We build tool and cutter grinders and need a tailstock that carries the far end of cutters and arbors ground between centres. It has a spring-loaded point that does not turn.

1. Volume: 150 a year.
2. It slides along our table's raised dovetail (80 mm wide over sharp corners, 8 mm high, 60°) and clamps from the front with one spanner.
3. The point must meet either of our work heads. Their axes lie 167.2 mm and 95.2 mm above the table, both 50.8 mm in front of the dovetail's centreline.
4. Work has 60° centre holes to DIN 332, up to 7 mm across the mouth, and turns at up to 600 rpm.
5. Grinding force and work weight reach 150 N across the point. It may give 0.05 mm under that load, and shake 0.03 mm in all without it.
6. Holding force must be adjustable from 40 N or less to 75 N or more. It may change by 5 N at most as 400 mm long work warms by 30 °C.
7. The point draws back at least 12 mm by finger effort and stays back, leaving both hands free.
8. For heavy cuts the point can be locked. Locking may move it by 0.01 mm at most.
9. A 150 mm wheel, working from the front at centre height, must run out past the end of any work of 30 mm diameter or more.
10. The point travels parallel to the dovetail within 0.01 mm in 100 mm.
11. It also holds our dressing diamonds, which have 10 mm shanks.
12. It lives in abrasive dust. Greasing from outside, once a week at most.
13. Largest size, over the whole travel: 370 mm long, 190 mm deep, 210 mm high. Mass: 20 kg at most, as one person lifts it.

We have a general machine shop with turning, milling, grinding and sheet cutting. Foundries, forges, moulders, heat treaters, platers and catalogue suppliers are within reach.

The designer's answer:

**What pushes on the point**

A 60° cone turns a sideways load into an axial one. 150 N across the point pushes it back with 150 × tan 30° = 87 N, so the spring must give at least that at its highest setting. Warm work grows by 400 × 11.5e-6 × 30 = 0.14 mm. A fixed centre would have to squeeze that out of the work: in a 20 mm steel bar, up to 23 kN if nothing else gave. A soft spring behind a sliding quill hardly notices it.

**Getting the body out of the wheel's way**

The simplest layout puts the quill on the work's axis. My quill is 25 mm, and its housing reaches 21.5 mm in front of its axis. The wheel would strike the housing on any work under 43 mm, and the brief asks for 30 mm. So I carry a separate centre beside the quill, 16.3 mm to the front and 17.2 mm up. Now the foremost thing near the work's axis is the centre itself, with a radius of 13 mm. The bracket at the quill's front end reaches only 9.7 mm in front of that axis.

The offset has a price: a load on the point twists the quill. A key is the usual answer, but 0.02 mm of play at a radius of 12.5 mm becomes 0.04 mm at the point, 23.8 mm out. That alone exceeds the permitted shake. Instead the centre holder has a ground flat, 15.5 mm under the quill's axis, that runs on a hardened gib on the bracket's foot. The gib is a 1:20 wedge. Pushing it forward by 1 mm lifts it by 0.05 mm, so play can be taken out until the quill only just runs free. The gib also supports the overhung head from below. Left open, it would have to be wiped and oiled daily, and the head would strike a fixed cover as it draws back. So a nipple in the front of the foot feeds a groove across the gib, and two felts wipe the sliding faces: one behind the holder's head, one at the gib's outer end.

The two head heights differ by 72 mm, so I make a low tailstock and a 72 mm riser with the same dovetail above and below. Leaving out the riser gives the low height. The quill's axis is 150 mm above the table with the riser in, and the 17.2 mm offset brings the point to 167.2 mm.

Each block is clamped by a steel claw at the front. Its heel hangs on a ledge, and an M10 nut drives its sloping toe under the dovetail's flank. That pulls the rear flank tight and the block down. Both nuts take a 16 mm spanner.

**Spring, drawback and lock**

The spring has 2 mm wire, 16 mm outside diameter and 16 working coils: 81,500 × 2⁴ / (8 × 14³ × 16) = 3.7 N/mm. From 88 mm free it is fitted at 57.4 mm, which gives 114 N, 27 N more than the full side load needs. With 1.8 mm wire it would have only 2.3 N/mm: made to ease to 34 N, it would hold 85 N at most, 2 N too little. After the 15 mm stroke it gives 169 N at 42.4 mm. The wire then bears 8 × 169 × 14 / (π × 2³) = 753 N/mm², 43% of the 1,760 N/mm² that drawn spring wire of grade SM has at this thickness. The coils' curvature raises the peak to 1.21 × 753 = 911 N/mm²; the wire's life under repeated drawback has still to be worked out, and its grade fixed. With two closed end coils it would be solid at 36 mm, so the quill lands on the spring cap first. A threaded adjuster backs the spring off by 22 mm, down to 32 N.

Two knurled nuts, jammed together on a draw rod, set how far the quill comes forward. One can pull on them, but that means holding 169 N while loading the work. So I add a rocker through the upright behind the housing. Its nose sits in a pocket of the quill, and an M8 thumb screw in its arm presses on a hard button. At full stroke the levers are about 40 and 27 mm, so the screw pushes with 169 × 40 / 27 = 250 N. I estimate 0.42 Nm at the knob, or 28 N at its 15 mm radius. The thread's lead angle is about 3°, well under its friction angle, so it stays put. The pocket is 26 mm long for a 10 mm nose, so the quill can yield by its full stroke without moving the rocker.

For the lock, a screw bearing on the quill would push it across its play, and the overhang enlarges that at the point. I slit the bracket's bore to the rear and draw the slit shut with an M6 screw, which grips the quill around its front bearing. The same bracket has a 10 H7 cross hole with a set screw for the dressing diamond.

**Materials and making**

At 150 a year, sand casting suits the riser, base and upright: grey iron, with 1° of draft outside, 2° in hollows and 3 mm of stock on the main fitting faces. Two hollows take about 2 kg out of the riser. The housing is a plain 125 × 50 × 60 mm block, so I mill it from continuous-cast iron bar; a pattern would save no work on it.

The quill's alignment depends on two bores, in housing and bracket. I dowel and screw these together and hone both as one, with the housing bolted to a plate at its working torque. The sole is ground from the bore, and each quill is lapped to 0.01 mm of play. The quill is C45, induction hardened and ground. The holder is toughened 42CrMo4 with a hardened flat.

The centre is case-hardened 20MnCr5 with a carbide tip, because at 600 rpm the work rubs on a point that stands still. The tip is 8 mm in diameter, so a 7 mm centre hole bears on carbide only. The centre's nose stays soft for the silver braze, and tip and body are ground together.

Rocker, bracket, gib and claws are milled. Cap, adjuster, knurled nuts and thumb screw are turned. Shim and felts are laser cut. I buy screws, studs, dowels, nipples, wiper, carbide tip, pivot pin and its bronze bush.

**Putting it together**

The upright is dowelled and screwed to the base from below, so this comes before the base slides onto the riser. Housing and bracket are joined and honed. The holder is pressed into the quill before lapping. Then holder and gib get their felts. Quill, gib, cap, spring, adjuster and nuts follow, with the quill locked while the spring goes in. The rocker goes through the felted window from behind and gets its pin. Then the housing is set on the base's scraped pad against shim and upright, and two M12 screws pull it home. The shim's thickness corrects the point sideways. Thumb screw and centre come last.

**Check against the list**

1. Volume: suits the chosen processes; not costed.
2. Dovetail and one-spanner clamping: met, with slots for 80 × 8 mm at 60°, 1 mm of play at the front flank, and 16 mm across flats on both nuts.
3. Head axes: met by dimension, at 167.2 and 95.2 mm high and 50.8 mm forward. Height has no adjustment after scraping.
4. Centre holes to 7 mm: met, the carbide reaches 8 mm. Wear at 600 rpm: to be tested.
5. Shake: to be tested. The bore's share is 0.025 mm in all, from 0.01 mm of play over 136 mm of guide, carried 103 mm beyond it; the gib must be set with almost no play to stay within 0.03 mm. Give under load: to be tested; I estimate 0.04 mm sideways and 0.015 mm downwards.
6. Holding force: range met, 32 to 114 N with the quill forward. Warming changes the spring's force by 0.14 × 3.7 = 0.5 N; the quill's friction adds to that, so the 5 N limit is to be tested in light cuts, with the gib's felts on. At 150 N across it is missed: the guide carries 150 × (136 + 2 × 103) / 136 = 377 N, and the holder's flat, which reaches 13.4 mm to each side, stops the twist by pressing on the gib with 150 × 17.2 / 13.4 = 193 N. Together they drag by at least 57 N at a friction of 0.1. Only rolling guides for both quill and flat would cure that. The model has none; their size, place and preload would have to be worked out, so I first ask the buyer whether the limit must hold there. The full 150 N across needs the nuts at least 1 mm clear and the adjuster within five turns of home, where the spring still holds 114 − 5 × 3.7 = 95 N. It falls to 87 N at about seven turns, and work pushed off the point could be thrown. At softer settings the quill must be locked, and then it no longer yields as the work warms, so the 5 N limit is missed there too. The model has no warning of this yet; a plate on the housing must give it, and I ask the buyer whether soft settings ever meet such loads.
7. Drawback: met at 15 mm, or 14 mm with the nuts standing 1 mm clear. Finger effort: to be tested; I estimate 28 N at the knob's rim.
8. Lock shift: to be tested, and missed at the worst. The grip centres the quill, so the point can move by half the bore's shake, 0.025 / 2 = 0.0125 mm. The quill must be lapped closer: 0.007 mm of play would give 0.009 mm.
9. Wheel run-out: met, with 2 mm between wheel and centre on 30 mm work.
10. Parallel travel: to be tested on each unit with a test arbor.
11. Dressing diamond: met, the 10 H7 hole takes the 10 mm shank to a depth of 22 mm.
12. Dust: wiper and felts are fitted; how well they last is to be tested. Weekly greasing: missed, because the work's centre hole is greased at each loading. Two nipples feed the bore and a third the gib; a week between greasings in dust is to be tested at both. I ask the buyer whether the centre hole may stay as it is.
13. Size: met, 329 mm long over the whole travel, 167 mm deep (179 mm with the rocker's tail pushed over) and 185 mm high. Mass: met, 17.4 kg.

I accept some trade-offs. The full stroke takes ten turns of the thumb screw, so for quick changes one pulls the nuts or pushes the rocker's tail. Changing the spring's setting means taking off the nuts and using a deep socket. Housing and bracket stay a matched pair, and a spare quill must be lapped to them.

design.py (build123d, millimetres) builds the pieces and their assembly, and ends with product, the parts list, where each made piece names the folder of its shop programs. Its other words: bodies: what moves as one, the first standing still; joins: how the copies of a body hold; joints: a tree, each at 0 in the pose drawn; after: joints that move first; holds_by: the pair that keeps a setting, or hand, or load; stops: copies that meet at the end of a range; followers: pushed along until they touch; springs: their two ends; order: each copy with the way it comes from, and how far; show: about six seconds of the product at work; stands: false if it is held, hung or bolted down; mounted: what a wall, door or bench holds; comes_out: pulls right out; part_of: the larger machine; carries: the load of its use; yearly: how many are made in a year; spec: the ratings, loads, sizes and flows of such a product. Part 1 of 2:

FILE: design.py
"""Spring-loaded tailstock with an offset dead centre, for a tool and cutter grinder."""
from math import asin, cos, degrees, radians, sin, sqrt, tan

from build123d import *


# Threads are (size, depth); plain holes and counterbores are (diameter, depth)
PITCH = {4: 0.7, 5: 0.8, 6: 1, 8: 1.25, 10: 1.5, 12: 1.75}
CORE = {4: 3.3, 5: 4.2, 6: 5, 8: 6.8, 10: 8.5, 12: 10.2}
CLEAR = {4: 4.5, 5: 5.5, 6: 6.6, 8: 9, 10: 11, 12: 13.5}
ROOT_R = 0.8  # in the grooves of hardened pieces

# Castings: draft outside and in hollows, machining stock
DRAFT, RIB_DRAFT, CAST_STOCK = 1, 2, 3

# Riser and base: origin in the middle of the underside
BLOCK_L, BLOCK_R = 160, 4
BLOCK_W = 110
BLOCK_X, BLOCK_Y = 70, 56
RISER_H, BASE_H = 72, 38
PAD_L, PAD_W, PAD_H, PAD_R, PAD_BACK = 122, 65, 2, 3, 2  # scraped datum of upright and housing
HOLLOW_L, HOLLOW_W, HOLLOW_H, HOLLOW_R, HOLLOW_X = 56, 52, 64, 10, 38
DOVE_W, DOVE_H, DOVE_ANGLE = 80, 8, 60  # the grinder table's dovetail
DOVE_PLAY, DOVE_GAP = 1, 0.5  # at the front flank and over the tongue
DOVE_SLOPE = 1 / tan(radians(DOVE_ANGLE))
DOVE_NECK, DOVE_LAND = DOVE_W / 2 - DOVE_H * DOVE_SLOPE, DOVE_W / 2 - 0.5
POCKET_W, POCKET_DEPTH = 45, 20
POCKET_Y = POCKET_DEPTH - BLOCK_W / 2
RELIEF_L, RELIEF_W, RELIEF_Z = 61, 16, 47
HEEL_DEPTH, LOWER_LEDGE, UPPER_LEDGE = 24, RELIEF_Z - RELIEF_W / 2, 33  # ledges that carry the claws' heels
LEDGE_L, LEDGE_W = 56, 10
LEDGE_Y = HEEL_DEPTH - (BLOCK_W + LEDGE_W) / 2
LOWER_STUD_Z, UPPER_STUD_Z = 18, 26
STUD_TAP, STUD_END, LOWER_STUD_L, UPPER_STUD_L = (10, 22), POCKET_DEPTH + 18, 55, 50  # grade 8.8

# Claws: origin in the front face, level with the block's underside
CLAW_W, CLAW_LIFT = 44, 1.5
CLAW_T, CLAW_FILLET, TOE_LAND = 12.5, 7, 1
LOWER_CLAW_H, LOWER_CLAW_R = 48, 6
UPPER_CLAW_H, UPPER_CLAW_R = 37, 1

# Housing: origin on the quill's axis in its left face
HOUSING_L, HOUSING_W, HOUSING_H, HOUSING_CHAMFER = 125, 50, 60, 0.8
AXIS_Y, TOP = 21.5, 20
FRONT, REAR, BOTTOM, MIDDLE = -AXIS_Y, HOUSING_W - AXIS_Y, TOP - HOUSING_H, HOUSING_L / 2
AXIS_Z = RISER_H + BASE_H - BOTTOM
BORE = 25
BOLT_XS, BOLT_Z, BOLT_SINK = (MIDDLE - 43.5, MIDDLE + 43.5), -24.5, (20, 13)
DOWEL_D, DOWEL_L = 16, 70  # ISO 2338 m6
DOWEL_EYE, KNOCK_OUT = DOWEL_D + 0.03, 8  # a slip fit in the housing; a drift hole in the upright
NIPPLE_D, NIPPLE_PITCH, NIPPLE_IN = 8, 1, 5.5  # DIN 71412 A
PORT_L, PORT_H, PORT_X = 34, 10, 65  # window for the rocker's nose

# Shim and upright: origin as the housing's
SHIM_L, SHIM_T, SHIM_TAB, SHIM_PLAY = 129, 0.76, 7, 0.5
UPRIGHT_L, UPRIGHT_WALL, UPRIGHT_W, UPRIGHT_R = 118, 30, 43, 9
RECESS_W, RECESS_R = 48, 3
UPRIGHT_Y = REAR + SHIM_T
RIB_Y = UPRIGHT_Y + UPRIGHT_W
BOLT_TAP = (12, 26)
DOWEL_SEAT = (DOWEL_D, DOWEL_L - HOUSING_W - SHIM_T)  # H7, with a floor
BUTTON_X, BUTTON_D, BUTTON_T, BUTTON_CHAMFER = 28, 20, 3, 0.4  # hard seat of the thumb screw
BUTTON_SHANK, BUTTON_SEAT = (7.9, 8), (8, 9)  # with room for retaining compound
WINDOW_L, WINDOW_PLAY = 42, 0.2
FELT_T, FELT_SQUEEZE, FELT_BITE = 6, 0.5, 1  # oiled felts shut the window on both sides of the rocker
FOOT_SCREWS = [(MIDDLE + s * 22, UPRIGHT_Y + 13) for s in (-1, 1)]
FOOT_PINS = [(MIDDLE + s * 30, UPRIGHT_Y + 27) for s in (-1, 1)]
FOOT_TAP, FOOT_SINK, FOOT_PIN, FOOT_PIN_L = (10, 19), (18, 19), (8, 14), 24
FOOT_PIN_EYE = (FOOT_PIN[0] + 0.02, FOOT_PIN[1])  # a slip fit in the upright; H7 in the base
ON_BASE = Vector(-BLOCK_X, AXIS_Y - BLOCK_Y)
PAD_AT = ON_BASE + (MIDDLE, RIB_Y + PAD_BACK - PAD_W / 2)

# Spring cap: origin on the axis in the face that lies on the housing
CAP_W, CAP_H, CAP_T = 2 * AXIS_Y, 2 * TOP, 11
SLEEVE_D, CAP_L, SLEEVE_CHAMFER = 36, 33, 0.8
CAP_SCREWS = [(s * 15.5, -s * 15) for s in (-1, 1)]
SCALLOP_R, EAR_T = 6, 6.5
CAP_TAP = (5, 11)
CAP_FLOOR = 4  # stops the adjuster at the highest force
CAP_RECESS = (BORE + 1, 3)  # takes the quill's end and stops it

# Adjuster, the spring's screwed seat: origin in its front face; a deep socket turns it over the rod
ADJUST_D, ADJUST_PITCH, ADJUST_L, ADJUST_BORE = 20, 1, 7, 9.5
ADJUST_NOSE, ADJUST_HEX, ADJUST_FELT = (18.5, 2), (12, 4), (13, 3)
ADJUST_TRAVEL = CAP_L - CAP_FLOOR - ADJUST_L
ADJUST_CORE = (ADJUST_D - ADJUST_PITCH, CAP_L - CAP_FLOOR)
ADJUST_TAP = (ADJUST_D, ADJUST_CORE[1] - 1.5 * ADJUST_PITCH)

# Washers: bore, diameter, thickness
CLAW_WASHER = (10.5, 20, 2)
THRUST_WASHER, SEAT_WASHER, GIB_WASHER = (8.4, 24, 2), (8.4, 16, 1.6), (4.3, 9, 0.8)

# Spring and quill: origin in the quill's rear end
QUILL_D, QUILL_CHAMFER = BORE - 0.01, 0.8  # each quill is lapped to suit its measured bore
STROKE, QUILL_L = 15, 158
QUILL_X = STROKE - CAP_RECESS[1]  # fully forward, its end still covers the rear nipple's hole
SPRING_D, WIRE, COILS, SPRING_FREE = 16, 2, 16, 88  # preload 32 to 114 N, and 56 N more at full stroke
QUILL_POCKET = (SPRING_D + 1, 43)
SPRING_X = SEAT_WASHER[2] - CAP_FLOOR
SPRING_L = QUILL_X + QUILL_POCKET[1] - SPRING_X
ROD_TAP, ROD_IN, ROD_L = (8, 10), 8, 125
NOTCH_W, NOTCH_H, NOTCH_R, NOTCH_FLOOR = 26, 10, 2, 5.5  # long, so that the quill yields without the rocker
SOCKET = (16, 27)
GREASE_L, GREASE_W, GREASE_FLOOR, GREASE_AT = 126, 4, 11.5, (69, 0)  # from both nipples into the bracket
RING_XS, RING_R, RING_FLOOR = (23, 60, 109), 1.5, 11.8  # lead the grease to the underside, and its surplus to the rocker
NUT_D, NUT_L, NUT_HUB_D, NUT_HUB, NUT_CHAMFER = 31, 9, 18, 1.5, 0.6  # the knurled rim is drawn plain

# Bracket: origin on the axis in the face that lies on the housing
BRACKET_T, FOOT_L = 27.5, 73.5
BRACKET_FRONT, BRACKET_REAR, BRACKET_BOTTOM, BRACKET_TOP = -26, 33.5, -36, 34.5
FOOT_TOP = -23.5  # at its front edge
LIP_X, LIP_Z, LIP_ANGLE = BRACKET_T + 1.5, 26, 30
LIP_BEVEL = (LIP_X - BRACKET_T) / tan(radians(LIP_ANGLE))
STEP_X, STEP_Y, STEP_Z, STEP_R = 7.5, -11, 13.5, 7
CLAMP_X, LOCK_Y, LOCK_SINK, SET_Y = 17.5, 21, (11, 14), -1.5
DRESSER, DRESSER_Z, DRESSER_CHAMFER = (10, 22), 22.5, 0.5  # H7 seat for a dressing diamond's shank
SLIT, SLIT_FELT_T, LOCK_TAP = 1.6, 2, (6, 11.5)
WIPER, WIPER_FIT = (32, 4), 0.2  # seat and oversize of a 25 x 32 x 4 wiper ring in the outer face
BRACKET_SCREWS = [(-16.5, -14.5), (11.5, -19), (22.5, -19)]
BRACKET_SINK, BRACKET_TAP = (9.5, 7), (5, 9.5)
BRACKET_PINS, BRACKET_PIN, BRACKET_PIN_L = [(-2, -29), (21, -29)], (6, 9), 16  # H7

# Gib, a wedge across the bracket's foot, pushed forward until the holder's flat runs without shake: origin as the bracket's
GIB_W, GIB_TOP = 31, -15.5
GIB_SLOPE, GIB_TRAVEL = 1 / 20, 4
GIB_XS, GIB_TAP = (LIP_X + 10, FOOT_L - 10), (4, 5.5)
GIB_GREASE_X, GIB_GREASE_Z = 55, -30  # the groove stays under the holder's flat over the whole stroke
GIB_DUCT, GIB_PORT, GIB_EYE = 4, 5, 3  # the foot's port is wide, so that the gib's eye meets it over the gib's travel
GIB_GROOVE = (20, 5, 1)
GIB_FELT_T, HEAD_FELT_TOP = 3, -8  # felts at the gib's outer end and behind the holder's head

# Centre holder: origin in the quill's nose, z square to the seat
HEAD_D, HEAD_L, HEAD_CHAMFER, COLLAR_D, COLLAR_L = 41, 39.5, 0.8, 26, 4.5
HOLDER_L = COLLAR_L + HEAD_L
SPIGOT_D, SPIGOT_L, SPIGOT_RELIEF = SOCKET[0] + 0.025, 24, (15.4, 2)
SEAT_TILT, SEAT_Z, CHEEK_Y, FLAT = 35, 14, 12.5, -GIB_TOP
FLUTE_L, FLUTE_W, FLUTE_Y, FLUTE_FLOOR = 24, 2.4, 13.3, 12.5  # along the cheek's edge
TONGUE_W, TONGUE_H, TONGUE_PLAY, GROOVE_H, CENTRE_TAP = 10, 2.5, 0.02, 3.5, (6, 12)

# Centre: origin on its axis in its rear face; the point suits centre holes to DIN 332
CENTRE_D, CENTRE_L, POINT_ANGLE = 26, 76, 60
CENTRE_X, CENTRE_Y, CENTRE_Z = 6.5, -3.5, 23.5
CENTRE_HOLES, CENTRE_SINK = (7.5, 32), (12, 14.5)
SOLE_Z = SEAT_Z - CENTRE_Z
TIP_D, TIP_LAND, TIP_END = 8, 0.3, 0.6
TIP_SOCKET = (TIP_D + 0.1, 8)  # with room for the braze
POINT_SLOPE = tan(radians(POINT_ANGLE / 2))
CONE_X = CENTRE_L - CENTRE_D / 2 / POINT_SLOPE
NOSE_X = CENTRE_L - (TIP_D / 2 + TIP_LAND) / POINT_SLOPE
END_X = CENTRE_L - TIP_END / 2 / POINT_SLOPE

# Rocker: origin on its pivot, level with the quill's axis, y along its tail
PIVOT_D, PIVOT_Y, ROCKER_ANGLE = 12, UPRIGHT_Y + 20, 14
STEM_W, TAIL_L, ARM_L, ARM_FRONT, ARM_REAR = 18, 70, 41, 37, 55
ROCKER_FILLET = 3  # the cutter's radius in the inside corners
ROCKER_T, NOSE_T, NOSE_D, NOSE_ARM, NOSE_TIP, NECK_W = 15, 6, 10, 40.5, 2.5, 5
BUSH_D, BUSH_FIT, PIVOT_PLAY = 14, 0.04, 0.05  # the bush's bore is sized last: honed to H7 after pressing
ROCKER_STEP, PIVOT_L, PIVOT_FIT = -10, 32, 0.012  # the pin is m6
PIVOT_SEAT, PIVOT_TAP = (PIVOT_D, PIVOT_L + 0.5), (6, 12)  # H7 over a floor; the pin's pulling thread
ROCKER_Z, ROCKER_TOP = (ROCKER_T - NOSE_T) / 2, ROCKER_T - NOSE_T / 2
NOSE_SWING = NOSE_ARM * sin(radians(ROCKER_ANGLE))
NOTCH_X = MIDDLE + NOSE_SWING - QUILL_X + (NOTCH_W - NOSE_D) / 2
BACK_ANGLE = degrees(asin((NOSE_SWING - STROKE) / NOSE_ARM))

# Thumb screw: origin under its collar, the tip towards +x
THUMB_X, THUMB_D, THUMB_L = -31.5, 8, 35
KNOB_D, KNOB_T, KNOB_HUB_D, KNOB_HUB, KNOB_CHAMFER = 30, 7, 16, 5, 0.8  # the knurled rim is drawn plain
THUMB_RELIEF = (6.2, 2.5)
DOG_D, DOG_L, BALL_R = 6, 4, 10  # crowned dog point
CROWN = BALL_R - sqrt(BALL_R**2 - DOG_D**2 / 4)


def ball_y(angle):
    """Where, along the rocker, the centre of the thumb screw's crown lies when it touches the button."""
    return (RIB_Y + BUTTON_T + BALL_R - PIVOT_Y - THUMB_X * sin(radians(angle))) / cos(radians(angle))


def foot_z(y):
    """The top of the bracket's foot, which falls towards the rear."""
    return FOOT_TOP - (y - BRACKET_FRONT) * GIB_SLOPE


THUMB_Y = ball_y(ROCKER_ANGLE) - BALL_R + THUMB_L
WIND = (ball_y(ROCKER_ANGLE) - ball_y(BACK_ANGLE)) / PITCH[THUMB_D] * 360

X, Y, Z = Vector(1, 0, 0), Vector(0, 1, 0), Vector(0, 0, 1)
UP, DOWN = (Align.CENTER, Align.CENTER, Align.MIN), (Align.CENTER, Align.CENTER, Align.MAX)


def holes(places, face, *steps):
    """Stepped holes, each step (diameter, depth), into the face that looks along `face`."""
    with Locations(*[Plane(place, z_dir=face) for place in places]):
        for d, depth in steps:
            Cylinder(d / 2, depth, align=DOWN, mode=Mode.SUBTRACT)


def tapped(size, depth):
    """The steps of a blind thread: the core hole runs on for two pitches."""
    return (size, depth), (CORE[size], depth + 2 * PITCH[size])


def span(u0, v0, u1, v1, mode=Mode.ADD):
    """A rectangle from corner to corner."""
    with Locations(((u0 + u1) / 2, (v0 + v1) / 2)):
        Rectangle(abs(u1 - u0), abs(v1 - v0), mode=mode)


def near(sketch, *points):
    return [sketch.vertices().sort_by_distance((*point, 0))[0] for point in points]


def turned(*profile):
    """A body of revolution about x, from its (x, diameter) corners."""
    with BuildPart() as body:
        with BuildSketch():
            Polygon((profile[0][0], 0), (profile[-1][0], 0), *[(x, d / 2) for x, d in reversed(profile) if d], align=None)
        revolve(axis=Axis.X)
    return body.part


def drum(x0, x1, d, edge):
    """The corners of a cylinder with both edges chamfered."""
    return (x0, d - 2 * edge), (x0 + edge, d), (x1 - edge, d), (x1, d - 2 * edge)


def dovetail(z, height, play=0):
    """The dovetail along x; play widens it towards the front."""
    wide = DOVE_NECK + height * DOVE_SLOPE
    with BuildPart() as bar:
        with BuildSketch(Plane.YZ):
            Polygon((-DOVE_NECK - play, z), (DOVE_NECK, z), (wide, z + height), (-wide - play, z + height), align=None)
        extrude(amount=BLOCK_L / 2, both=True)
    return bar.part


def riser_body():
    """The riser as cast below its top face, with stock underneath."""
    with BuildPart() as body:
        with BuildSketch(Plane.XY.offset(RISER_H)):
            RectangleRounded(BLOCK_L, BLOCK_W, BLOCK_R)
        extrude(amount=-RISER_H - CAST_STOCK, taper=DRAFT)
        with BuildSketch(Plane.XY.offset(-CAST_STOCK)), Locations((-HOLLOW_X, 0), (HOLLOW_X, 0)):
            RectangleRounded(HOLLOW_L, HOLLOW_W, HOLLOW_R)
        extrude(amount=HOLLOW_H + CAST_STOCK, taper=RIB_DRAFT, mode=Mode.SUBTRACT)
        fillet(body.edges().filter_by_position(Axis.Z, HOLLOW_H - 1, HOLLOW_H + 1), HOLLOW_R / 2)
    return body.part


def make_riser():
    with BuildPart() as riser:
        add(riser_body())
        split(bisect_by=Plane.XY)
        with BuildPart():  # the tongue, with a land on each edge
            with BuildSketch(Plane.XZ), Locations((0, RISER_H + DOVE_H / 2)):
                Trapezoid(BLOCK_L, DOVE_H, 90 - DRAFT)
            extrude(amount=DOVE_LAND, both=True)
            add(dovetail(RISER_H, DOVE_H), mode=Mode.INTERSECT)
        add(dovetail(0, DOVE_H + DOVE_GAP, DOVE_PLAY), mode=Mode.SUBTRACT)
        with BuildSketch(Plane.XZ.offset(BLOCK_W / 2)):
            span(-POCKET_W / 2, 0, POCKET_W / 2, RELIEF_Z)
        extrude(amount=-POCKET_DEPTH, mode=Mode.SUBTRACT)
        with BuildSketch(Plane.XZ.offset(BLOCK_W / 2)), Locations((0, RELIEF_Z)):
            SlotOverall(RELIEF_L, RELIEF_W)
        extrude(amount=-HEEL_DEPTH, mode=Mode.SUBTRACT)
        holes([(0, POCKET_Y, LOWER_STUD_Z)], -Y, *tapped(*STUD_TAP))
    return riser.part


def base_body():
    """The base as cast above its underside, with stock on its pad."""
    with BuildPart() as body:
        with BuildSketch():
            RectangleRounded(BLOCK_L, BLOCK_W, BLOCK_R)
        extrude(amount=BASE_H - PAD_H, taper=DRAFT)
        fillet(body.edges().group_by(Axis.Z)[-1], BLOCK_R - 1)
        with BuildSketch(Plane.XY.offset(BASE_H - PAD_H)), Locations(PAD_AT):
            RectangleRounded(PAD_L, PAD_W, BLOCK_R)
        extrude(amount=PAD_H + CAST_STOCK, taper=RIB_DRAFT)
        fillet(body.faces().filter_by(Plane.XY).sort_by(Axis.Z)[1].inner_wires()[0].edges(), PAD_R)
    return body.part


def make_base():
    with BuildPart() as base:
        add(base_body())
        split(bisect_by=Plane.XY.offset(BASE_H), keep=Keep.BOTTOM)
        add(dovetail(0, DOVE_H + DOVE_GAP, DOVE_PLAY), mode=Mode.SUBTRACT)
        with BuildSketch(Plane.XZ.offset(BLOCK_W / 2)):
            span(-POCKET_W / 2, 0, POCKET_W / 2, BASE_H)
        extrude(amount=-POCKET_DEPTH, mode=Mode.SUBTRACT)
        with BuildSketch(Plane.XY.offset(UPPER_LEDGE)), Locations((0, LEDGE_Y)):
            SlotOverall(LEDGE_L, LEDGE_W)
        extrude(amount=BASE_H, mode=Mode.SUBTRACT)
        holes([(0, POCKET_Y, UPPER_STUD_Z)], -Y, *tapped(*STUD_TAP))
        holes([ON_BASE + at for at in FOOT_SCREWS], -Z, FOOT_SINK, (CLEAR[10], BASE_H))
        holes([ON_BASE + (*at, BASE_H) for at in FOOT_PINS], Z, FOOT_PIN)
    return base.part


def claw_section(height, radius, ledge):
    """The toe lies under the dovetail's flank; the heel hangs on the ledge, so that the stud is only pulled."""
    root = BLOCK_W / 2 - DOVE_NECK
    toe = root - (CLAW_LIFT + TOE_LAND) * DOVE_SLOPE
    throat = (CLAW_T, (root - CLAW_T) / DOVE_SLOPE), (CLAW_T, ledge)
    with BuildSketch(Plane.YZ) as section:
        Polygon((0, CLAW_LIFT), (toe, CLAW_LIFT), (toe, CLAW_LIFT + TOE_LAND), *throat,
                (HEEL_DEPTH, ledge), (HEEL_DEPTH, height), (0, height), align=None)
        fillet(near(section, *throat), CLAW_FILLET)
        fillet(near(section, (0, height)), radius)
    return section.sketch


def claw(height, radius, ledge, stud_z):
    with BuildPart() as jaw:
        extrude(claw_section(height, radius, ledge), CLAW_W / 2, both=True)
        holes([(0, 0, stud_z)], -Y, (CLEAR[10], POCKET_DEPTH))
    return jaw.part


def make_lower_claw():
    return claw(LOWER_CLAW_H, LOWER_CLAW_R, LOWER_LEDGE, LOWER_STUD_Z)


def make_upper_claw():
    return claw(UPPER_CLAW_H, UPPER_CLAW_R, UPPER_LEDGE, UPPER_STUD_Z)


def upright_plan():
    """The wall and its two ribs as cast, with stock in front and on the ribs."""
    y0, y1, floor = UPRIGHT_Y - CAST_STOCK, RIB_Y + CAST_STOCK, UPRIGHT_Y + UPRIGHT_WALL
    with BuildSketch() as plan:
        with Locations((MIDDLE, (y0 + y1) / 2)):
            Trapezoid(UPRIGHT_L, y1 - y0, 90 - DRAFT)
        with Locations((MIDDLE, (floor + y1) / 2)):
            Trapezoid(RECESS_W, y1 - floor, 90 - RIB_DRAFT, rotation=180, mode=Mode.SUBTRACT)
        fillet(plan.vertices().group_by(Axis.Y)[1], RECESS_R)
        fillet(plan.vertices().group_by(Axis.Y)[-1], UPRIGHT_R)
    return plan.sketch


def make_upright():
    with BuildPart() as upright:
        with BuildSketch(Plane.XY.offset(BOTTOM)):
            add(upright_plan())
            span(0, UPRIGHT_Y, HOUSING_L, RIB_Y, Mode.INTERSECT)
        extrude(amount=HOUSING_H)
        with BuildSketch(Plane.XZ), Locations((MIDDLE, ROCKER_Z)):
            SlotOverall(WINDOW_L, ROCKER_T + WINDOW_PLAY)
        extrude(amount=-RIB_Y, mode=Mode.SUBTRACT)
        holes([(x, UPRIGHT_Y, BOLT_Z) for x in BOLT_XS], -Y, *tapped(*BOLT_TAP))
        holes([(MIDDLE, UPRIGHT_Y, BOLT_Z)], -Y, DOWEL_SEAT, (KNOCK_OUT, UPRIGHT_W))
        holes([(MIDDLE, PIVOT_Y, TOP)], Z, PIVOT_SEAT)
        holes([(BUTTON_X, RIB_Y, ROCKER_Z)], Y, BUTTON_SEAT)
        holes([(*at, BOTTOM) for at in FOOT_SCREWS], -Z, *tapped(*FOOT_TAP))
        holes([(*at, BOTTOM) for at in FOOT_PINS], -Z, FOOT_PIN_EYE)
    return upright.part


def make_thrust_button():
    d, length = BUTTON_SHANK
    return turned(*drum(-length, 0, d, BUTTON_CHAMFER)[:2], (0, d), (0, BUTTON_D), *drum(0, BUTTON_T, BUTTON_D, BUTTON_CHAMFER)[2:])


def make_shim():
    with BuildPart() as shim:
        with BuildSketch():
            span(-SHIM_TAB, BOTTOM + SHIM_PLAY, SHIM_L - SHIM_TAB, TOP)
            with Locations([(x, BOLT_Z) for x in BOLT_XS]):
                Circle(CLEAR[12] / 2, mode=Mode.SUBTRACT)
            with Locations((MIDDLE, BOLT_Z)):
                Circle((DOWEL_D + SHIM_PLAY) / 2, mode=Mode.SUBTRACT)
            with Locations((PORT_X, 0)):
                SlotOverall(PORT_L, PORT_H, mode=Mode.SUBTRACT)
        extrude(amount=SHIM_T)
    return shim.part


def make_window_felt():
    """As cut, before it is squeezed."""
    with BuildPart() as felt:
        with BuildSketch():
            SlotOverall(WINDOW_L + 2 * FELT_SQUEEZE, ROCKER_T + 2 * FELT_SQUEEZE)
            span(STEM_W / 2 - FELT_BITE, -ROCKER_T, WINDOW_L, ROCKER_T, Mode.INTERSECT)
        extrude(amount=FELT_T)
    return felt.part


def make_housing():
    with BuildPart() as housing:
        with BuildSketch(Plane.YZ) as section:
            span(FRONT, BOTTOM, REAR, TOP)
            chamfer(section.vertices(), HOUSING_CHAMFER)
        extrude(amount=HOUSING_L)
        holes([(HOUSING_L, 0, 0)], X, (BORE, HOUSING_L))
        holes([(x, FRONT, BOLT_Z) for x in BOLT_XS], -Y, BOLT_SINK, (CLEAR[12], HOUSING_W))
        holes([(MIDDLE, FRONT, BOLT_Z)], -Y, (DOWEL_EYE, HOUSING_W))
        holes([(x, 0, TOP) for x in BOLT_XS], Z, (NIPPLE_D, TOP))
        holes([(0, *at) for at in CAP_SCREWS], -X, *tapped(*CAP_TAP))
        holes([(HOUSING_L, *at) for at in BRACKET_SCREWS], X, *tapped(*BRACKET_TAP))
        holes([(HOUSING_L, *at) for at in BRACKET_PINS], X, BRACKET_PIN)
        with BuildSketch(Plane.XZ), Locations((PORT_X, 0)):
            SlotOverall(PORT_L, PORT_H)
        extrude(amount=-REAR, mode=Mode.SUBTRACT)
    return housing.part


def cap_scallops():
    """Room for the screw heads and their key, open to the flange's corners."""
    with BuildSketch(Plane.YZ) as scallops:
        for y, z in CAP_SCREWS:
            sy, sz = y / abs(y), z / abs(z)
            span(y - sy * SCALLOP_R, z - sz * SCALLOP_R, sy * CAP_W, sz * CAP_H)
        fillet(scallops.vertices(), SCALLOP_R)
    return scallops.sketch


def make_spring_cap():
    with BuildPart() as cap:
        with BuildSketch(Plane.YZ):
            Rectangle(CAP_W, CAP_H)
        extrude(amount=-CAP_T)
        add(turned(*drum(-CAP_L, 0, SLEEVE_D, SLEEVE_CHAMFER)))
        extrude(Pos(-EAR_T, 0, 0) * cap_scallops(), -CAP_L, mode=Mode.SUBTRACT)
        holes([(-CAP_L, 0, 0)], -X, ADJUST_TAP, ADJUST_CORE, (QUILL_POCKET[0], CAP_L))
        holes([(0, 0, 0)], X, CAP_RECESS)
        holes([(0, *at) for at in CAP_SCREWS], X, (CLEAR[5], EAR_T))
    return cap.part


def make_adjuster():
    (nose_d, nose_l), (flats, height) = ADJUST_NOSE, ADJUST_HEX
    with BuildPart() as adjuster:
        add(turned(*drum(-ADJUST_L, 0, ADJUST_D, (ADJUST_D - nose_d) / 2)[:2], (-nose_l, ADJUST_D), (-nose_l, nose_d), (0, nose_d)))
        with BuildSketch(Plane.YZ.offset(-ADJUST_L)):
            RegularPolygon(flats / 2, 6, major_radius=False)
        extrude(amount=-height)
        holes([(0, 0, 0)], X, ADJUST_FELT, (ADJUST_BORE, ADJUST_L + height))
    return adjuster.part


def make_rod_felt():
    """Filters the air that the quill draws in along the rod; as cut, before it is squeezed."""
    return make_ring(ROD_TAP[0] - FELT_SQUEEZE, ADJUST_FELT[0] + FELT_SQUEEZE, ADJUST_FELT[1])


def make_quill():
    with BuildPart() as quill:
        add(turned(*drum(0, QUILL_L, QUILL_D, QUILL_CHAMFER)))
        holes([(0, 0, 0)], -X, QUILL_POCKET)
        holes([(QUILL_POCKET[1], 0, 0)], -X, *tapped(*ROD_TAP))
        holes([(QUILL_L, 0, 0)], X, SOCKET)
        with BuildSketch(Plane.XY.offset(GREASE_FLOOR)), Locations(GREASE_AT):
            SlotOverall(GREASE_L, GREASE_W)
        extrude(amount=BORE, mode=Mode.SUBTRACT)
        fillet(quill.faces().filter_by(Plane.XY).edges(), ROOT_R)
        with BuildSketch(Plane.XZ.offset(-NOTCH_FLOOR)), Locations((NOTCH_X, 0)):
            RectangleRounded(NOTCH_W, NOTCH_H, NOTCH_R)
        extrude(amount=-BORE, mode=Mode.SUBTRACT)
        fillet(quill.faces().filter_by(Plane.XZ).sort_by(Axis.Y)[-1].edges(), ROOT_R)
        with BuildSketch(), Locations([(x, -RING_FLOOR - RING_R) for x in RING_XS]):
            Circle(RING_R)
        revolve(axis=Axis.X, mode=Mode.SUBTRACT)
    return quill.part


def make_knurled_nut():
    with BuildPart() as nut:
        add(turned(*drum(-NUT_L, -NUT_HUB, NUT_D, NUT_CHAMFER), (-NUT_HUB, NUT_HUB_D), (0, NUT_HUB_D)))
        holes([(0, 0, 0)], X, (ROD_TAP[0], NUT_L))
    return nut.part


def make_bracket():
    with BuildPart() as bracket:
        with BuildSketch(Plane.XZ.offset(-BRACKET_REAR)):
            Polygon((0, BRACKET_BOTTOM), (BRACKET_T, BRACKET_BOTTOM), (BRACKET_T, LIP_Z), (LIP_X, LIP_Z),
                    (LIP_X, BRACKET_TOP - LIP_BEVEL), (BRACKET_T, BRACKET_TOP), (0, BRACKET_TOP), align=None)
        extrude(amount=BRACKET_REAR - BRACKET_FRONT)
        with BuildSketch(Plane.YZ):
            Polygon((BRACKET_FRONT, BRACKET_BOTTOM), (BRACKET_REAR, BRACKET_BOTTOM), (BRACKET_REAR, foot_z(BRACKET_REAR)),
                    (BRACKET_FRONT, FOOT_TOP), align=None)
        extrude(amount=FOOT_L)
        with BuildSketch(Plane.XZ.offset(-STEP_Y)) as step:
            span(STEP_X, STEP_Z, FOOT_L, BRACKET_TOP)
            fillet(near(step, (STEP_X, STEP_Z)), STEP_R)
        extrude(amount=STEP_Y - BRACKET_FRONT, mode=Mode.SUBTRACT)
        with BuildSketch(Plane.YZ):  # the slit bore, honed in line with the housing's, guides and locks the quill
            Circle(BORE / 2)
            span(0, -SLIT / 2, BRACKET_REAR, SLIT / 2)
        extrude(amount=BRACKET_T, mode=Mode.SUBTRACT)
        with BuildSketch(Plane.XY.offset(BRACKET_BOTTOM)), Locations([(x, 0) for x in GIB_XS]):
            SlotCenterToCenter(GIB_TRAVEL, CLEAR[4], rotation=90)
        extrude(amount=FOOT_TOP - BRACKET_BOTTOM, mode=Mode.SUBTRACT)
        holes([(CLAMP_X, LOCK_Y, BRACKET_TOP)], Z, LOCK_SINK, (CLEAR[6], BRACKET_TOP))
        holes([(CLAMP_X, LOCK_Y, 0)], Z, *tapped(*LOCK_TAP))
        with Locations(Plane((CLAMP_X, STEP_Y, DRESSER_Z), z_dir=-Y)):
            CounterSinkHole(DRESSER[0] / 2, DRESSER[0] / 2 + DRESSER_CHAMFER, DRESSER[1], 90)
        holes([(CLAMP_X, SET_Y, BRACKET_TOP)], Z, (6, BRACKET_TOP - DRESSER_Z))
        holes([(LIP_X, *at) for at in BRACKET_SCREWS], X, BRACKET_SINK, (CLEAR[5], LIP_X))
        holes([(0, *at) for at in BRACKET_PINS], -X, BRACKET_PIN)
        holes([(BRACKET_T, 0, 0)], X, WIPER)
        holes([(GIB_GREASE_X, BRACKET_FRONT, GIB_GREASE_Z)], -Y, (NIPPLE_D, NIPPLE_IN + 2.5), (GIB_DUCT, -BRACKET_FRONT))
        holes([(GIB_GREASE_X, 0, FOOT_TOP)], Z, (GIB_PORT, FOOT_TOP - GIB_GREASE_Z))
    return bracket.part


def slit_felt_outline():
    inner, wiper_x, wiper_y = BORE / 2 + FELT_SQUEEZE, BRACKET_T - WIPER[1], (WIPER[0] + WIPER_FIT) / 2
    return (0, inner), (wiper_x, inner), (wiper_x, wiper_y), (BRACKET_T, wiper_y), (BRACKET_T, BRACKET_REAR), (0, BRACKET_REAR)


def make_slit_felt():
    """Keeps grit out of the slit; as cut, before it is squeezed."""
    with BuildPart() as felt:
        with BuildSketch():
            Polygon(*slit_felt_outline(), align=None)
            with Locations((CLAMP_X, LOCK_Y)):
                Circle(CLEAR[6] / 2, mode=Mode.SUBTRACT)
        extrude(amount=SLIT_FELT_T)
    return felt.part


def make_gib():
    half = GIB_W / 2
    with BuildPart() as gib:
        with BuildSketch(Plane.YZ.offset(LIP_X)):
            Polygon((-half, foot_z(-half)), (half, foot_z(half)), (half, GIB_TOP), (-half, GIB_TOP), align=None)
        extrude(amount=FOOT_L - GIB_FELT_T - LIP_X)
        length, width, depth = GIB_GROOVE
        with BuildSketch(Plane.XY.offset(GIB_TOP)), Locations((GIB_GREASE_X, 0)):
            SlotOverall(length, width, rotation=90)
        extrude(amount=-depth, mode=Mode.SUBTRACT)
        fillet(gib.faces().filter_by(Plane.XY).sort_by(Axis.Z)[0].edges(), ROOT_R)
        holes([(GIB_GREASE_X, 0, GIB_TOP)], Z, (GIB_EYE, GIB_TOP - BRACKET_BOTTOM))
        holes([(x, 0, foot_z(0) - 1) for x in GIB_XS], -Z, *tapped(GIB_TAP[0], GIB_TAP[1] + 1))
    return gib.part


def make_gib_felt():
    """Wipes the holder's flat, at the gib's outer end; as cut, before it is squeezed."""
    with BuildPart() as felt:
        with BuildSketch(Plane.YZ.offset(FOOT_L - GIB_FELT_T)):
            span(-GIB_W / 2, FOOT_TOP, GIB_W / 2, GIB_TOP + FELT_SQUEEZE)
        extrude(amount=GIB_FELT_T)
    return felt.part


def make_head_felt():
    """Wipes the gib, from behind the holder's head; as cut, before it is squeezed."""
    with BuildPart() as felt:
        with BuildSketch(Plane.YZ.offset(COLLAR_L)):
            span(-COLLAR_D / 2, GIB_TOP - FELT_SQUEEZE, COLLAR_D / 2, HEAD_FELT_TOP)
            Circle(COLLAR_D / 2, mode=Mode.SUBTRACT)
        extrude(amount=-GIB_FELT_T)
    return felt.part


def make_centre_holder():
    relief_d, relief_l = SPIGOT_RELIEF
    with BuildPart() as holder:
        add(turned((-SPIGOT_L, relief_d), (relief_l - SPIGOT_L, SPIGOT_D), (-relief_l, SPIGOT_D), (-relief_l, relief_d),
                   (0, relief_d), (0, COLLAR_D), (COLLAR_L, COLLAR_D), *drum(COLLAR_L, HOLDER_L, HEAD_D, HEAD_CHAMFER)))
        with BuildSketch(Plane.YZ.offset(COLLAR_L)):
            span(-HEAD_D, SEAT_Z, CHEEK_Y, HEAD_D)
            with Locations((CENTRE_Y, SEAT_Z)):
                Rectangle(TONGUE_W - TONGUE_PLAY, 2 * TONGUE_H, mode=Mode.SUBTRACT)
            with Locations(Rot(0, 0, -SEAT_TILT)):
                span(-HEAD_D, -HEAD_D, HEAD_D, -FLAT)
        extrude(amount=HEAD_L, mode=Mode.SUBTRACT)
        with BuildSketch(Plane.XY.offset(FLUTE_FLOOR)), Locations((COLLAR_L, FLUTE_Y)):
            SlotOverall(2 * FLUTE_L, FLUTE_W)
        extrude(amount=HEAD_D, mode=Mode.SUBTRACT)
        holes([(CENTRE_X + x, CENTRE_Y, SEAT_Z + TONGUE_H) for x in CENTRE_HOLES], Z, *tapped(*CENTRE_TAP))
    return holder.part


def make_centre():
    with BuildPart() as centre:
        add(turned((0, CENTRE_D), (CONE_X, CENTRE_D), (NOSE_X, TIP_D + 2 * TIP_LAND)))
        with BuildSketch(Plane.YZ):
            span(-CENTRE_D, -CENTRE_D, CENTRE_D, SOLE_Z)
            with Locations((0, SOLE_Z)):
                RectangleRounded(TONGUE_W, 2 * GROOVE_H, ROOT_R)
        extrude(amount=CENTRE_L, mode=Mode.SUBTRACT)
        holes([(x, 0, CENTRE_D / 2) for x in CENTRE_HOLES], Z, CENTRE_SINK, (CLEAR[6], CENTRE_D))
        floors = centre.faces().filter_by(Plane.XY).group_by(Axis.Z)[-1]
        fillet([floor.outer_wire().edge() for floor in floors], ROOT_R)
        holes([(NOSE_X, 0, 0)], X, TIP_SOCKET)
    return centre.part


def rocker_plan():
    half = STEM_W / 2
    with BuildSketch() as plan:
        Polygon((NECK_W / 2, -NOSE_ARM), (half, ROCKER_STEP), (half, TAIL_L), (-half, TAIL_L), (-half, ARM_REAR),
                (-ARM_L, ARM_REAR), (-ARM_L, ARM_FRONT), (-half, ARM_FRONT), (-half, ROCKER_STEP),
                (-NECK_W / 2, -NOSE_ARM), align=None)
        with Locations((0, -NOSE_ARM)):
            Circle(NOSE_D / 2)
        span(-half, -NOSE_ARM - NOSE_D, half, -NOSE_ARM - NOSE_TIP, Mode.SUBTRACT)
        neck = [(side * NECK_W / 2, NOSE_D / 2 - NOSE_ARM) for side in (-1, 1)]
        fillet(near(plan, (-half, ARM_REAR), (-half, ARM_FRONT), *neck), ROCKER_FILLET)
    return plan.sketch


def make_rocker():
    with BuildPart() as rocker:
        extrude(Pos(0, 0, -NOSE_T / 2) * rocker_plan(), ROCKER_T)
        with BuildSketch(Plane.XY.offset(NOSE_T / 2)):
            span(-STEM_W, -NOSE_ARM - NOSE_D, STEM_W, ROCKER_STEP)
        extrude(amount=ROCKER_T, mode=Mode.SUBTRACT)
        holes([(0, 0, ROCKER_TOP)], Z, (BUSH_D, ROCKER_T))
        holes([(THUMB_X, ARM_REAR, ROCKER_Z)], Y, (THUMB_D, ARM_REAR - ARM_FRONT))
    return rocker.part


def make_thumb_screw():
    relief_d, relief_l = THUMB_RELIEF
    end = THUMB_L - DOG_L
    with BuildPart() as screw:
        add(turned(*drum(-KNOB_HUB - KNOB_T, -KNOB_HUB, KNOB_D, KNOB_CHAMFER), (-KNOB_HUB, KNOB_HUB_D), (0, KNOB_HUB_D),
                   (0, relief_d), (relief_l, relief_d), (relief_l, THUMB_D), (end - (THUMB_D - DOG_D) / 2, THUMB_D),
                   (end, DOG_D)))
        with BuildSketch():
            span(end, 0, THUMB_L, DOG_D / 2)
            with Locations((THUMB_L - BALL_R, 0)):
                Circle(BALL_R, mode=Mode.INTERSECT)
        revolve(axis=Axis.X)
    return screw.part


def make_ring(bore, d, height):
    """Washers, the bush, and the spring at its fitted length."""
    with BuildPart() as ring:
        Cylinder(d / 2, height, align=UP)
        Hole(bore / 2)
    return ring.part


def make_spring():
    return make_ring(SPRING_D - 2 * WIRE, SPRING_D, SPRING_L)


# Standard parts
def hexagon(flats, z0, z1):
    with BuildPart() as prism:
        with BuildSketch(Plane.XY.offset(z0)):
            RegularPolygon(flats / 2, 6, major_radius=False)
        extrude(amount=z1 - z0)
    return prism.part


def make_rod(d, length):
    with BuildPart() as rod:
        Cylinder(d / 2, length, align=DOWN)
        chamfer(rod.edges().sort_by(Axis.Z)[0], 0.6)
    return rod.part


def make_cap_screw(d, length):
    head, key = {4: (7, 3), 5: (8.5, 4), 6: (10, 5), 10: (16, 8), 12: (18, 10)}[d]
    with BuildPart() as screw:
        Cylinder(head / 2, d, align=UP)
        chamfer(screw.edges().sort_by(Axis.Z)[-1], d / 12)
        add(make_rod(d, length))
        add(hexagon(key, 0.45 * d, d), mode=Mode.SUBTRACT)
    return screw.part


def make_set_screw(d, length):
    with BuildPart() as screw:
        add(make_rod(d, length))
        add(hexagon(d / 2, -0.4 * length, 0), mode=Mode.SUBTRACT)
    return screw.part


def make_dowel(d, length):
    with BuildPart() as dowel:
        Cylinder(d / 2, length, align=UP)
        chamfer(dowel.edges().filter_by(GeomType.CIRCLE), d / 20)
    return dowel.part


def make_pivot_pin():
    # Its air-release flat is left off
    with BuildPart() as pin:
        add(make_dowel(PIVOT_D + PIVOT_FIT, PIVOT_L))
        holes([(0, 0, PIVOT_L)], Z, *tapped(*PIVOT_TAP))
    return pin.part


def make_hex_nut(height=8.4):
    with BuildPart() as nut:
        add(hexagon(16, 0, height))
        add(turned((0, 15.6), (1, 19), (height - 1, 19), (height, 15.6)), rotation=(0, -90, 0), mode=Mode.INTERSECT)
        Hole(5)
    return nut.part


def make_dome_nut():
    with BuildPart() as nut:
        add(make_hex_nut(8))
        Cylinder(7.6, 12.4, align=UP)
        with Locations((0, 0, 12.4)):
            Sphere(7.6, arc_size1=0, align=UP)
        holes([(0, 0, 0)], -Z, (10, 12))
    return nut.part


def make_nipple():
    with BuildPart() as nipple:
        add(turned((-NIPPLE_IN, NIPPLE_D), (3, NIPPLE_D), (4.5, 4.8), (6, 4.8), (7, 6.5), (8, 6.5), (9.5, 4)), rotation=(0, -90, 0))
        add(hexagon(9, 0, 3))
        holes([(0, 0, 9.5)], Z, (2, 0.5))
    return nipple.part


def make_wiper():
    d, width = WIPER[0] + WIPER_FIT, WIPER[1]
    with BuildPart() as wiper:
        with BuildSketch():
            Polygon((-width, BORE / 2 + 1), (-1, BORE / 2 - 0.4), (-0.5, BORE / 2 - 0.4), (0, BORE / 2 + 1),
                    (0, d / 2), (-width, d / 2), align=None)
        revolve(axis=Axis.X)
    return wiper.part


def make_tip():
    return turned((NOSE_X - TIP_SOCKET[1], TIP_D), (CENTRE_L - TIP_D / 2 / POINT_SLOPE, TIP_D), (END_X, TIP_END))

# Places in the product
AXIS = Pos(0, AXIS_Y, AXIS_Z)
LOWER = Pos(BLOCK_X, BLOCK_Y - BLOCK_W / 2, 0)
UPPER = LOWER * Pos(0, 0, RISER_H)
TO_FRONT, TO_RIGHT, TO_LEFT, TO_FLOOR = Rot(90, 0, 0), Rot(0, 90, 0), Rot(0, -90, 0), Rot(180, 0, 0)
LOWER_STUD = LOWER * Pos(0, 0, LOWER_STUD_Z) * TO_FRONT
UPPER_STUD = UPPER * Pos(0, 0, UPPER_STUD_Z) * TO_FRONT
BRACKET = AXIS * Pos(HOUSING_L, 0, 0)
GIB_SCREWS = [BRACKET * Pos(x, 0, BRACKET_BOTTOM) * TO_FLOOR for x in GIB_XS]
NIPPLES = [AXIS * Pos(x, 0, TOP) for x in BOLT_XS] + [BRACKET * Pos(GIB_GREASE_X, BRACKET_FRONT, GIB_GREASE_Z) * TO_FRONT]
ADJUSTER = AXIS * Pos(-CAP_FLOOR, 0, 0)
STOP_NUT = AXIS * Pos(-CAP_L - THRUST_WASHER[2], 0, 0)
HOLDER = AXIS * Pos(QUILL_X + QUILL_L, 0, 0) * Rot(SEAT_TILT, 0, 0)
CENTRE = HOLDER * Pos(CENTRE_X, CENTRE_Y, CENTRE_Z)
ROCKER = AXIS * Pos(MIDDLE, PIVOT_Y, 0) * Rot(0, 0, ROCKER_ANGLE)
WINDOW = AXIS * Pos(MIDDLE, PIVOT_Y + FELT_T / 2, ROCKER_Z) * TO_FRONT
THUMB = ROCKER * Pos(THUMB_X, THUMB_Y, ROCKER_Z) * Rot(0, 0, -90)

if __name__ == "__main__":
    knurled_nut, claw_washer = make_knurled_nut(), make_ring(*CLAW_WASHER)
    assembly = Compound(children=[
        Pos(BLOCK_X, BLOCK_Y, 0) * make_riser(),  # Riser-1
        LOWER * make_lower_claw(),  # Lower claw-1
        LOWER_STUD * Pos(0, 0, LOWER_STUD_L - STUD_END) * make_rod(10, LOWER_STUD_L),  # Lower stud-1
        LOWER_STUD * claw_washer,  # Claw washer-1
        LOWER_STUD * Pos(0, 0, CLAW_WASHER[2]) * make_hex_nut(),  # Hex nut-1
        Pos(BLOCK_X, BLOCK_Y, RISER_H) * make_base(),  # Base-1
        UPPER * make_upper_claw(),  # Upper claw-1
        UPPER_STUD * Pos(0, 0, UPPER_STUD_L - STUD_END) * make_rod(10, UPPER_STUD_L),  # Upper stud-1
        UPPER_STUD * claw_washer,  # Claw washer-2
        UPPER_STUD * Pos(0, 0, CLAW_WASHER[2]) * make_dome_nut(),  # Dome nut-1
        AXIS * make_upright(),  # Upright-1
        AXIS * Pos(BUTTON_X, RIB_Y, ROCKER_Z) * Rot(0, 0, 90) * make_thrust_button(),  # Thrust button-1
        *[AXIS * Pos(*at, BOTTOM - FOOT_PIN_L / 2) * make_dowel(FOOT_PIN[0], FOOT_PIN_L) for at in FOOT_PINS],  # Upright dowel
        *[AXIS * Pos(*at, BOTTOM - BASE_H + FOOT_SINK[1]) * TO_FLOOR * make_cap_screw(10, 35) for at in FOOT_SCREWS],  # Upright screw
        AXIS * Pos(0, UPRIGHT_Y, 0) * TO_FRONT * make_shim(),  # Shim-1
        AXIS * make_housing(),  # Housing-1
        AXIS * Pos(MIDDLE, FRONT + DOWEL_L, BOLT_Z) * TO_FRONT * make_dowel(DOWEL_D, DOWEL_L),  # Housing dowel-1
        *[AXIS * Pos(x, FRONT + BOLT_SINK[1], BOLT_Z) * TO_FRONT * make_cap_screw(12, 60) for x in BOLT_XS],  # Housing screw
        *[place * make_nipple() for place in NIPPLES],  # Grease nipple
        BRACKET * make_bracket(),  # Bracket-1
        *[BRACKET * Pos(-BRACKET_PIN_L / 2, *at) * TO_RIGHT * make_dowel(BRACKET_PIN[0], BRACKET_PIN_L) for at in BRACKET_PINS],  # Bracket dowel
        *[BRACKET * Pos(LIP_X - BRACKET_SINK[1], *at) * TO_RIGHT * make_cap_screw(5, 30) for at in BRACKET_SCREWS],  # Bracket screw
        BRACKET * Pos(BRACKET_T, 0, 0) * make_wiper(),  # Wiper-1
        BRACKET * Pos(0, 0, -SLIT_FELT_T / 2) * make_slit_felt(),  # Slit felt-1
        BRACKET * make_gib(),  # Gib-1
        BRACKET * make_gib_felt(),  # Gib felt-1
        *[place * make_ring(*GIB_WASHER) for place in GIB_SCREWS],  # Gib washer
        *[place * Pos(0, 0, GIB_WASHER[2]) * make_cap_screw(4, 16) for place in GIB_SCREWS],  # Gib screw
        BRACKET * Pos(CLAMP_X, LOCK_Y, BRACKET_TOP - LOCK_SINK[1]) * make_cap_screw(6, 30),  # Lock screw-1
        BRACKET * Pos(CLAMP_X, SET_Y, BRACKET_TOP + 0.5) * make_set_screw(6, 8),  # Set screw-1
        AXIS * make_spring_cap(),  # Spring cap-1
        *[AXIS * Pos(-EAR_T, *at) * TO_LEFT * make_cap_screw(5, 16) for at in CAP_SCREWS],  # Cap screw
        ADJUSTER * make_adjuster(),  # Adjuster-1
        ADJUSTER * TO_LEFT * make_rod_felt(),  # Rod felt-1
        ADJUSTER * TO_RIGHT * make_ring(*SEAT_WASHER),  # Seat washer-1
        AXIS * Pos(SPRING_X, 0, 0) * TO_RIGHT * make_spring(),  # Spring-1
        AXIS * Pos(QUILL_X, 0, 0) * make_quill(),  # Quill-1
        AXIS * Pos(QUILL_X + QUILL_POCKET[1] + ROD_IN - ROD_L, 0, 0) * TO_LEFT * make_rod(8, ROD_L),  # Draw rod-1
        AXIS * Pos(-CAP_L, 0, 0) * TO_LEFT * make_ring(*THRUST_WASHER),  # Thrust washer-1
        STOP_NUT * knurled_nut,  # Knurled nut-1
        STOP_NUT * Pos(-NUT_L, 0, 0) * knurled_nut,  # Knurled nut-2
        HOLDER * make_centre_holder(),  # Centre holder-1
        AXIS * Pos(QUILL_X + QUILL_L, 0, 0) * make_head_felt(),  # Head felt-1
        CENTRE * make_centre(),  # Centre-1
        CENTRE * make_tip(),  # Carbide tip-1
        *[CENTRE * Pos(x, 0, CENTRE_D / 2 - CENTRE_SINK[1]) * make_cap_screw(6, 16) for x in CENTRE_HOLES],  # Centre screw
        *[WINDOW * Rot(0, 0, turn) * make_window_felt() for turn in (0, 180)],  # Window felt
        ROCKER * make_rocker(),  # Rocker-1
        ROCKER * Pos(0, 0, -NOSE_T / 2) * make_ring(PIVOT_D + PIVOT_PLAY, BUSH_D + BUSH_FIT, ROCKER_T),  # Rocker bush-1
        ROCKER * Pos(0, 0, TOP - PIVOT_L) * make_pivot_pin(),  # Pivot pin-1
        THUMB * make_thumb_screw(),  # Thumb screw-1
    ])


def point(place, x=0, y=0, z=0):
    return list((place * Pos(x, y, z)).position)


def made(folder, material, finish, *threads):
    return {"folder": folder, "material": material, "finish": finish, "threads": threads}


def thread(d, start, way, length, male=False, pitch=None):
    return {"male": male, "d": d, "pitch": pitch or PITCH[d], "from": start, "to": list(Vector(start) + way * length)}


def pairs(*names):
    return [f"{name}-{n}" for name in names for n in (1, 2)]


def put(way, travel, *copies):
    return {"put": list(copies), "from": list(way), "travel": travel}


RED, BLACK = "#8f3228 paint", "blackened steel"
THUMB_WAY = THUMB.x_axis.direction
BRACKET_SCREW_COPIES = [f"Bracket screw-{n + 1}" for n in range(len(BRACKET_SCREWS))]

product = {
    "name": "Grinder tailstock with offset centre",
    "yearly": 150,
    "part_of": "tool and cutter grinder",
    "pieces": {
        "Riser": made("riser", "cast iron", RED, thread(10, (0, POCKET_Y, LOWER_STUD_Z), Y, STUD_TAP[1])),
        "Base": made("base", "cast iron", RED, thread(10, (0, POCKET_Y, UPPER_STUD_Z), Y, STUD_TAP[1])),
        "Lower claw": made("lower_claw", "alloy steel 42CrMo4", BLACK),
        "Upper claw": made("upper_claw", "alloy steel 42CrMo4", BLACK),
        "Upright": made("upright", "cast iron", "cast iron"),
        "Shim": made("shim", "steel DC01", BLACK),
        "Housing": made("housing", "cast iron", "cast iron"),
        "Thrust button": made("thrust_button", "steel C45", "steel"),
        "Bracket": made("bracket", "steel C45", "steel"),
        "Spring cap": made("spring_cap", "free-cutting steel 11SMnPb30", BLACK,
                           thread(ADJUST_D, (-CAP_L, 0, 0), X, ADJUST_TAP[1], pitch=ADJUST_PITCH)),
        "Spring": made("spring", "spring steel", "steel"),
        "Quill": made("quill", "steel C45", "steel", thread(8, (QUILL_POCKET[1], 0, 0), X, ROD_TAP[1])),
        "Knurled nut": made("knurled_nut", "free-cutting steel 11SMnPb30", BLACK, thread(8, (0, 0, 0), -X, NUT_L)),
        "Centre holder": made("centre_holder", "alloy steel 42CrMo4", "steel"),
        "Centre": made("centre", "case-hardening steel 20MnCr5", "steel"),
        "Rocker": made("rocker", "steel C45", "steel", thread(THUMB_D, (THUMB_X, ARM_FRONT, ROCKER_Z), Y, ARM_REAR - ARM_FRONT)),
        "Thumb screw": made("thumb_screw", "steel C45", BLACK,
                            thread(THUMB_D, (THUMB_RELIEF[1], 0, 0), X, THUMB_L - DOG_L - THUMB_RELIEF[1], True)),
        "Window felt": made("window_felt", "felt", "felt"),
        "Slit felt": made("slit_felt", "felt", "felt"),
        "Rod felt": made("rod_felt", "felt", "felt"),
        "Gib felt": made("gib_felt", "felt", "felt"),
        "Head felt": made("head_felt", "felt", "felt"),
        "Gib": made("gib", "steel C45", "steel"),
        "Adjuster": made("adjuster", "free-cutting steel 11SMnPb30", BLACK,
                         thread(ADJUST_D, (-ADJUST_L, 0, 0), X, ADJUST_L - ADJUST_NOSE[1], True, ADJUST_PITCH)),
        "Lower stud": {"bought": "ROD M10x55", "finish": BLACK},
        "Upper stud": {"bought": "ROD M10x50", "finish": BLACK},
        "Claw washer": {"bought": "ISO7089 M10", "finish": BLACK},
        "Hex nut": {"bought": "ISO4032 M10", "finish": BLACK},
        "Dome nut": {"bought": "DIN1587 M10", "finish": BLACK},
        "Upright dowel": {"bought": "ISO2338 8x24"},
        "Upright screw": {"bought": "ISO4762 M10x35", "finish": BLACK},
        "Housing dowel": {"bought": "ISO2338 16x70"},
        "Housing screw": {"bought": "ISO4762 M12x60", "finish": BLACK},
        "Bracket screw": {"bought": "ISO4762 M5x30", "finish": BLACK},
        "Bracket dowel": {"bought": "ISO2338 6x16"},
        "Gib screw": {"bought": "ISO4762 M4x16", "finish": BLACK},
        "Gib washer": {"bought": "ISO7089 M4", "finish": BLACK},
        "Lock screw": {"bought": "ISO4762 M6x30", "finish": BLACK},
        "Set screw": {"bought": "ISO4026 M6x8"},
        "Cap screw": {"bought": "ISO4762 M5x16", "finish": BLACK},
        "Centre screw": {"bought": "ISO4762 M6x16", "finish": BLACK},
        "Draw rod": {"bought": "ROD M8x125", "finish": BLACK},
        "Seat washer": {"bought": "ISO7089 M8", "finish": BLACK},
        "Thrust washer": {"bought": "large washer DIN 9021, 8.4 x 24 x 2", "material": "steel", "finish": BLACK, "grams": 6},
        "Pivot pin": {"bought": "hardened pull dowel DIN 7979 D, 12 m6 x 32", "material": "steel", "finish": "steel", "grams": 25,
                      "threads": [thread(PIVOT_TAP[0], (0, 0, PIVOT_L), -Z, PIVOT_TAP[1])]},
        "Rocker bush": {"bought": "solid bronze bush ISO 4379 C, 12 x 14 x 15", "material": "phosphor bronze", "finish": "bronze", "grams": 5},
        "Grease nipple": {"bought": "grease nipple DIN 71412 A M8x1", "material": "steel", "finish": "zinc steel", "grams": 4,
                          "threads": [thread(NIPPLE_D, (0, 0, 0), -Z, NIPPLE_IN, True, NIPPLE_PITCH)]},
        "Wiper": {"bought": "wiper ring 25 x 32 x 4 NBR", "material": "rubber NBR", "finish": "black rubber", "grams": 2},
        "Carbide tip": {"bought": "carbide centre tip DIN 8012, 8 mm, 60 degrees", "material": "tungsten carbide",
                        "finish": BLACK, "grams": 8},
    },
    "bodies": {  # each claw and its washer hang loose on the stud once the nut is slackened
        "riser": ["Riser-1", "Lower claw-1", "Lower stud-1", "Claw washer-1"],
        "hex nut": ["Hex nut-1"],
        "stock": ["Base-1", "Upper claw-1", "Upper stud-1", "Claw washer-2", "Upright-1", "Shim-1", "Housing-1",
                  "Housing dowel-1", "Thrust button-1", "Wiper-1", "Bracket-1", "Slit felt-1", "Gib-1",
                  "Gib felt-1", "Grease nipple-3",
                  "Spring cap-1", "Pivot pin-1", *BRACKET_SCREW_COPIES,
                  *pairs("Upright dowel", "Upright screw", "Housing screw", "Grease nipple", "Bracket dowel", "Cap screw",
                         "Window felt", "Gib washer", "Gib screw")],
        "adjuster": ["Adjuster-1", "Rod felt-1", "Seat washer-1", "Spring-1"],
        "dome nut": ["Dome nut-1"],
        "lock screw": ["Lock screw-1"],
        "set screw": ["Set screw-1"],
        "quill": ["Quill-1", "Draw rod-1", "Centre holder-1", "Head felt-1", "Centre-1", "Carbide tip-1", *pairs("Centre screw")],
        "stop nut": ["Knurled nut-1", "Thrust washer-1"],
        "jam nut": ["Knurled nut-2"],
        "rocker": ["Rocker-1", "Rocker bush-1"],
        "thumb screw": ["Thumb screw-1"],
    },
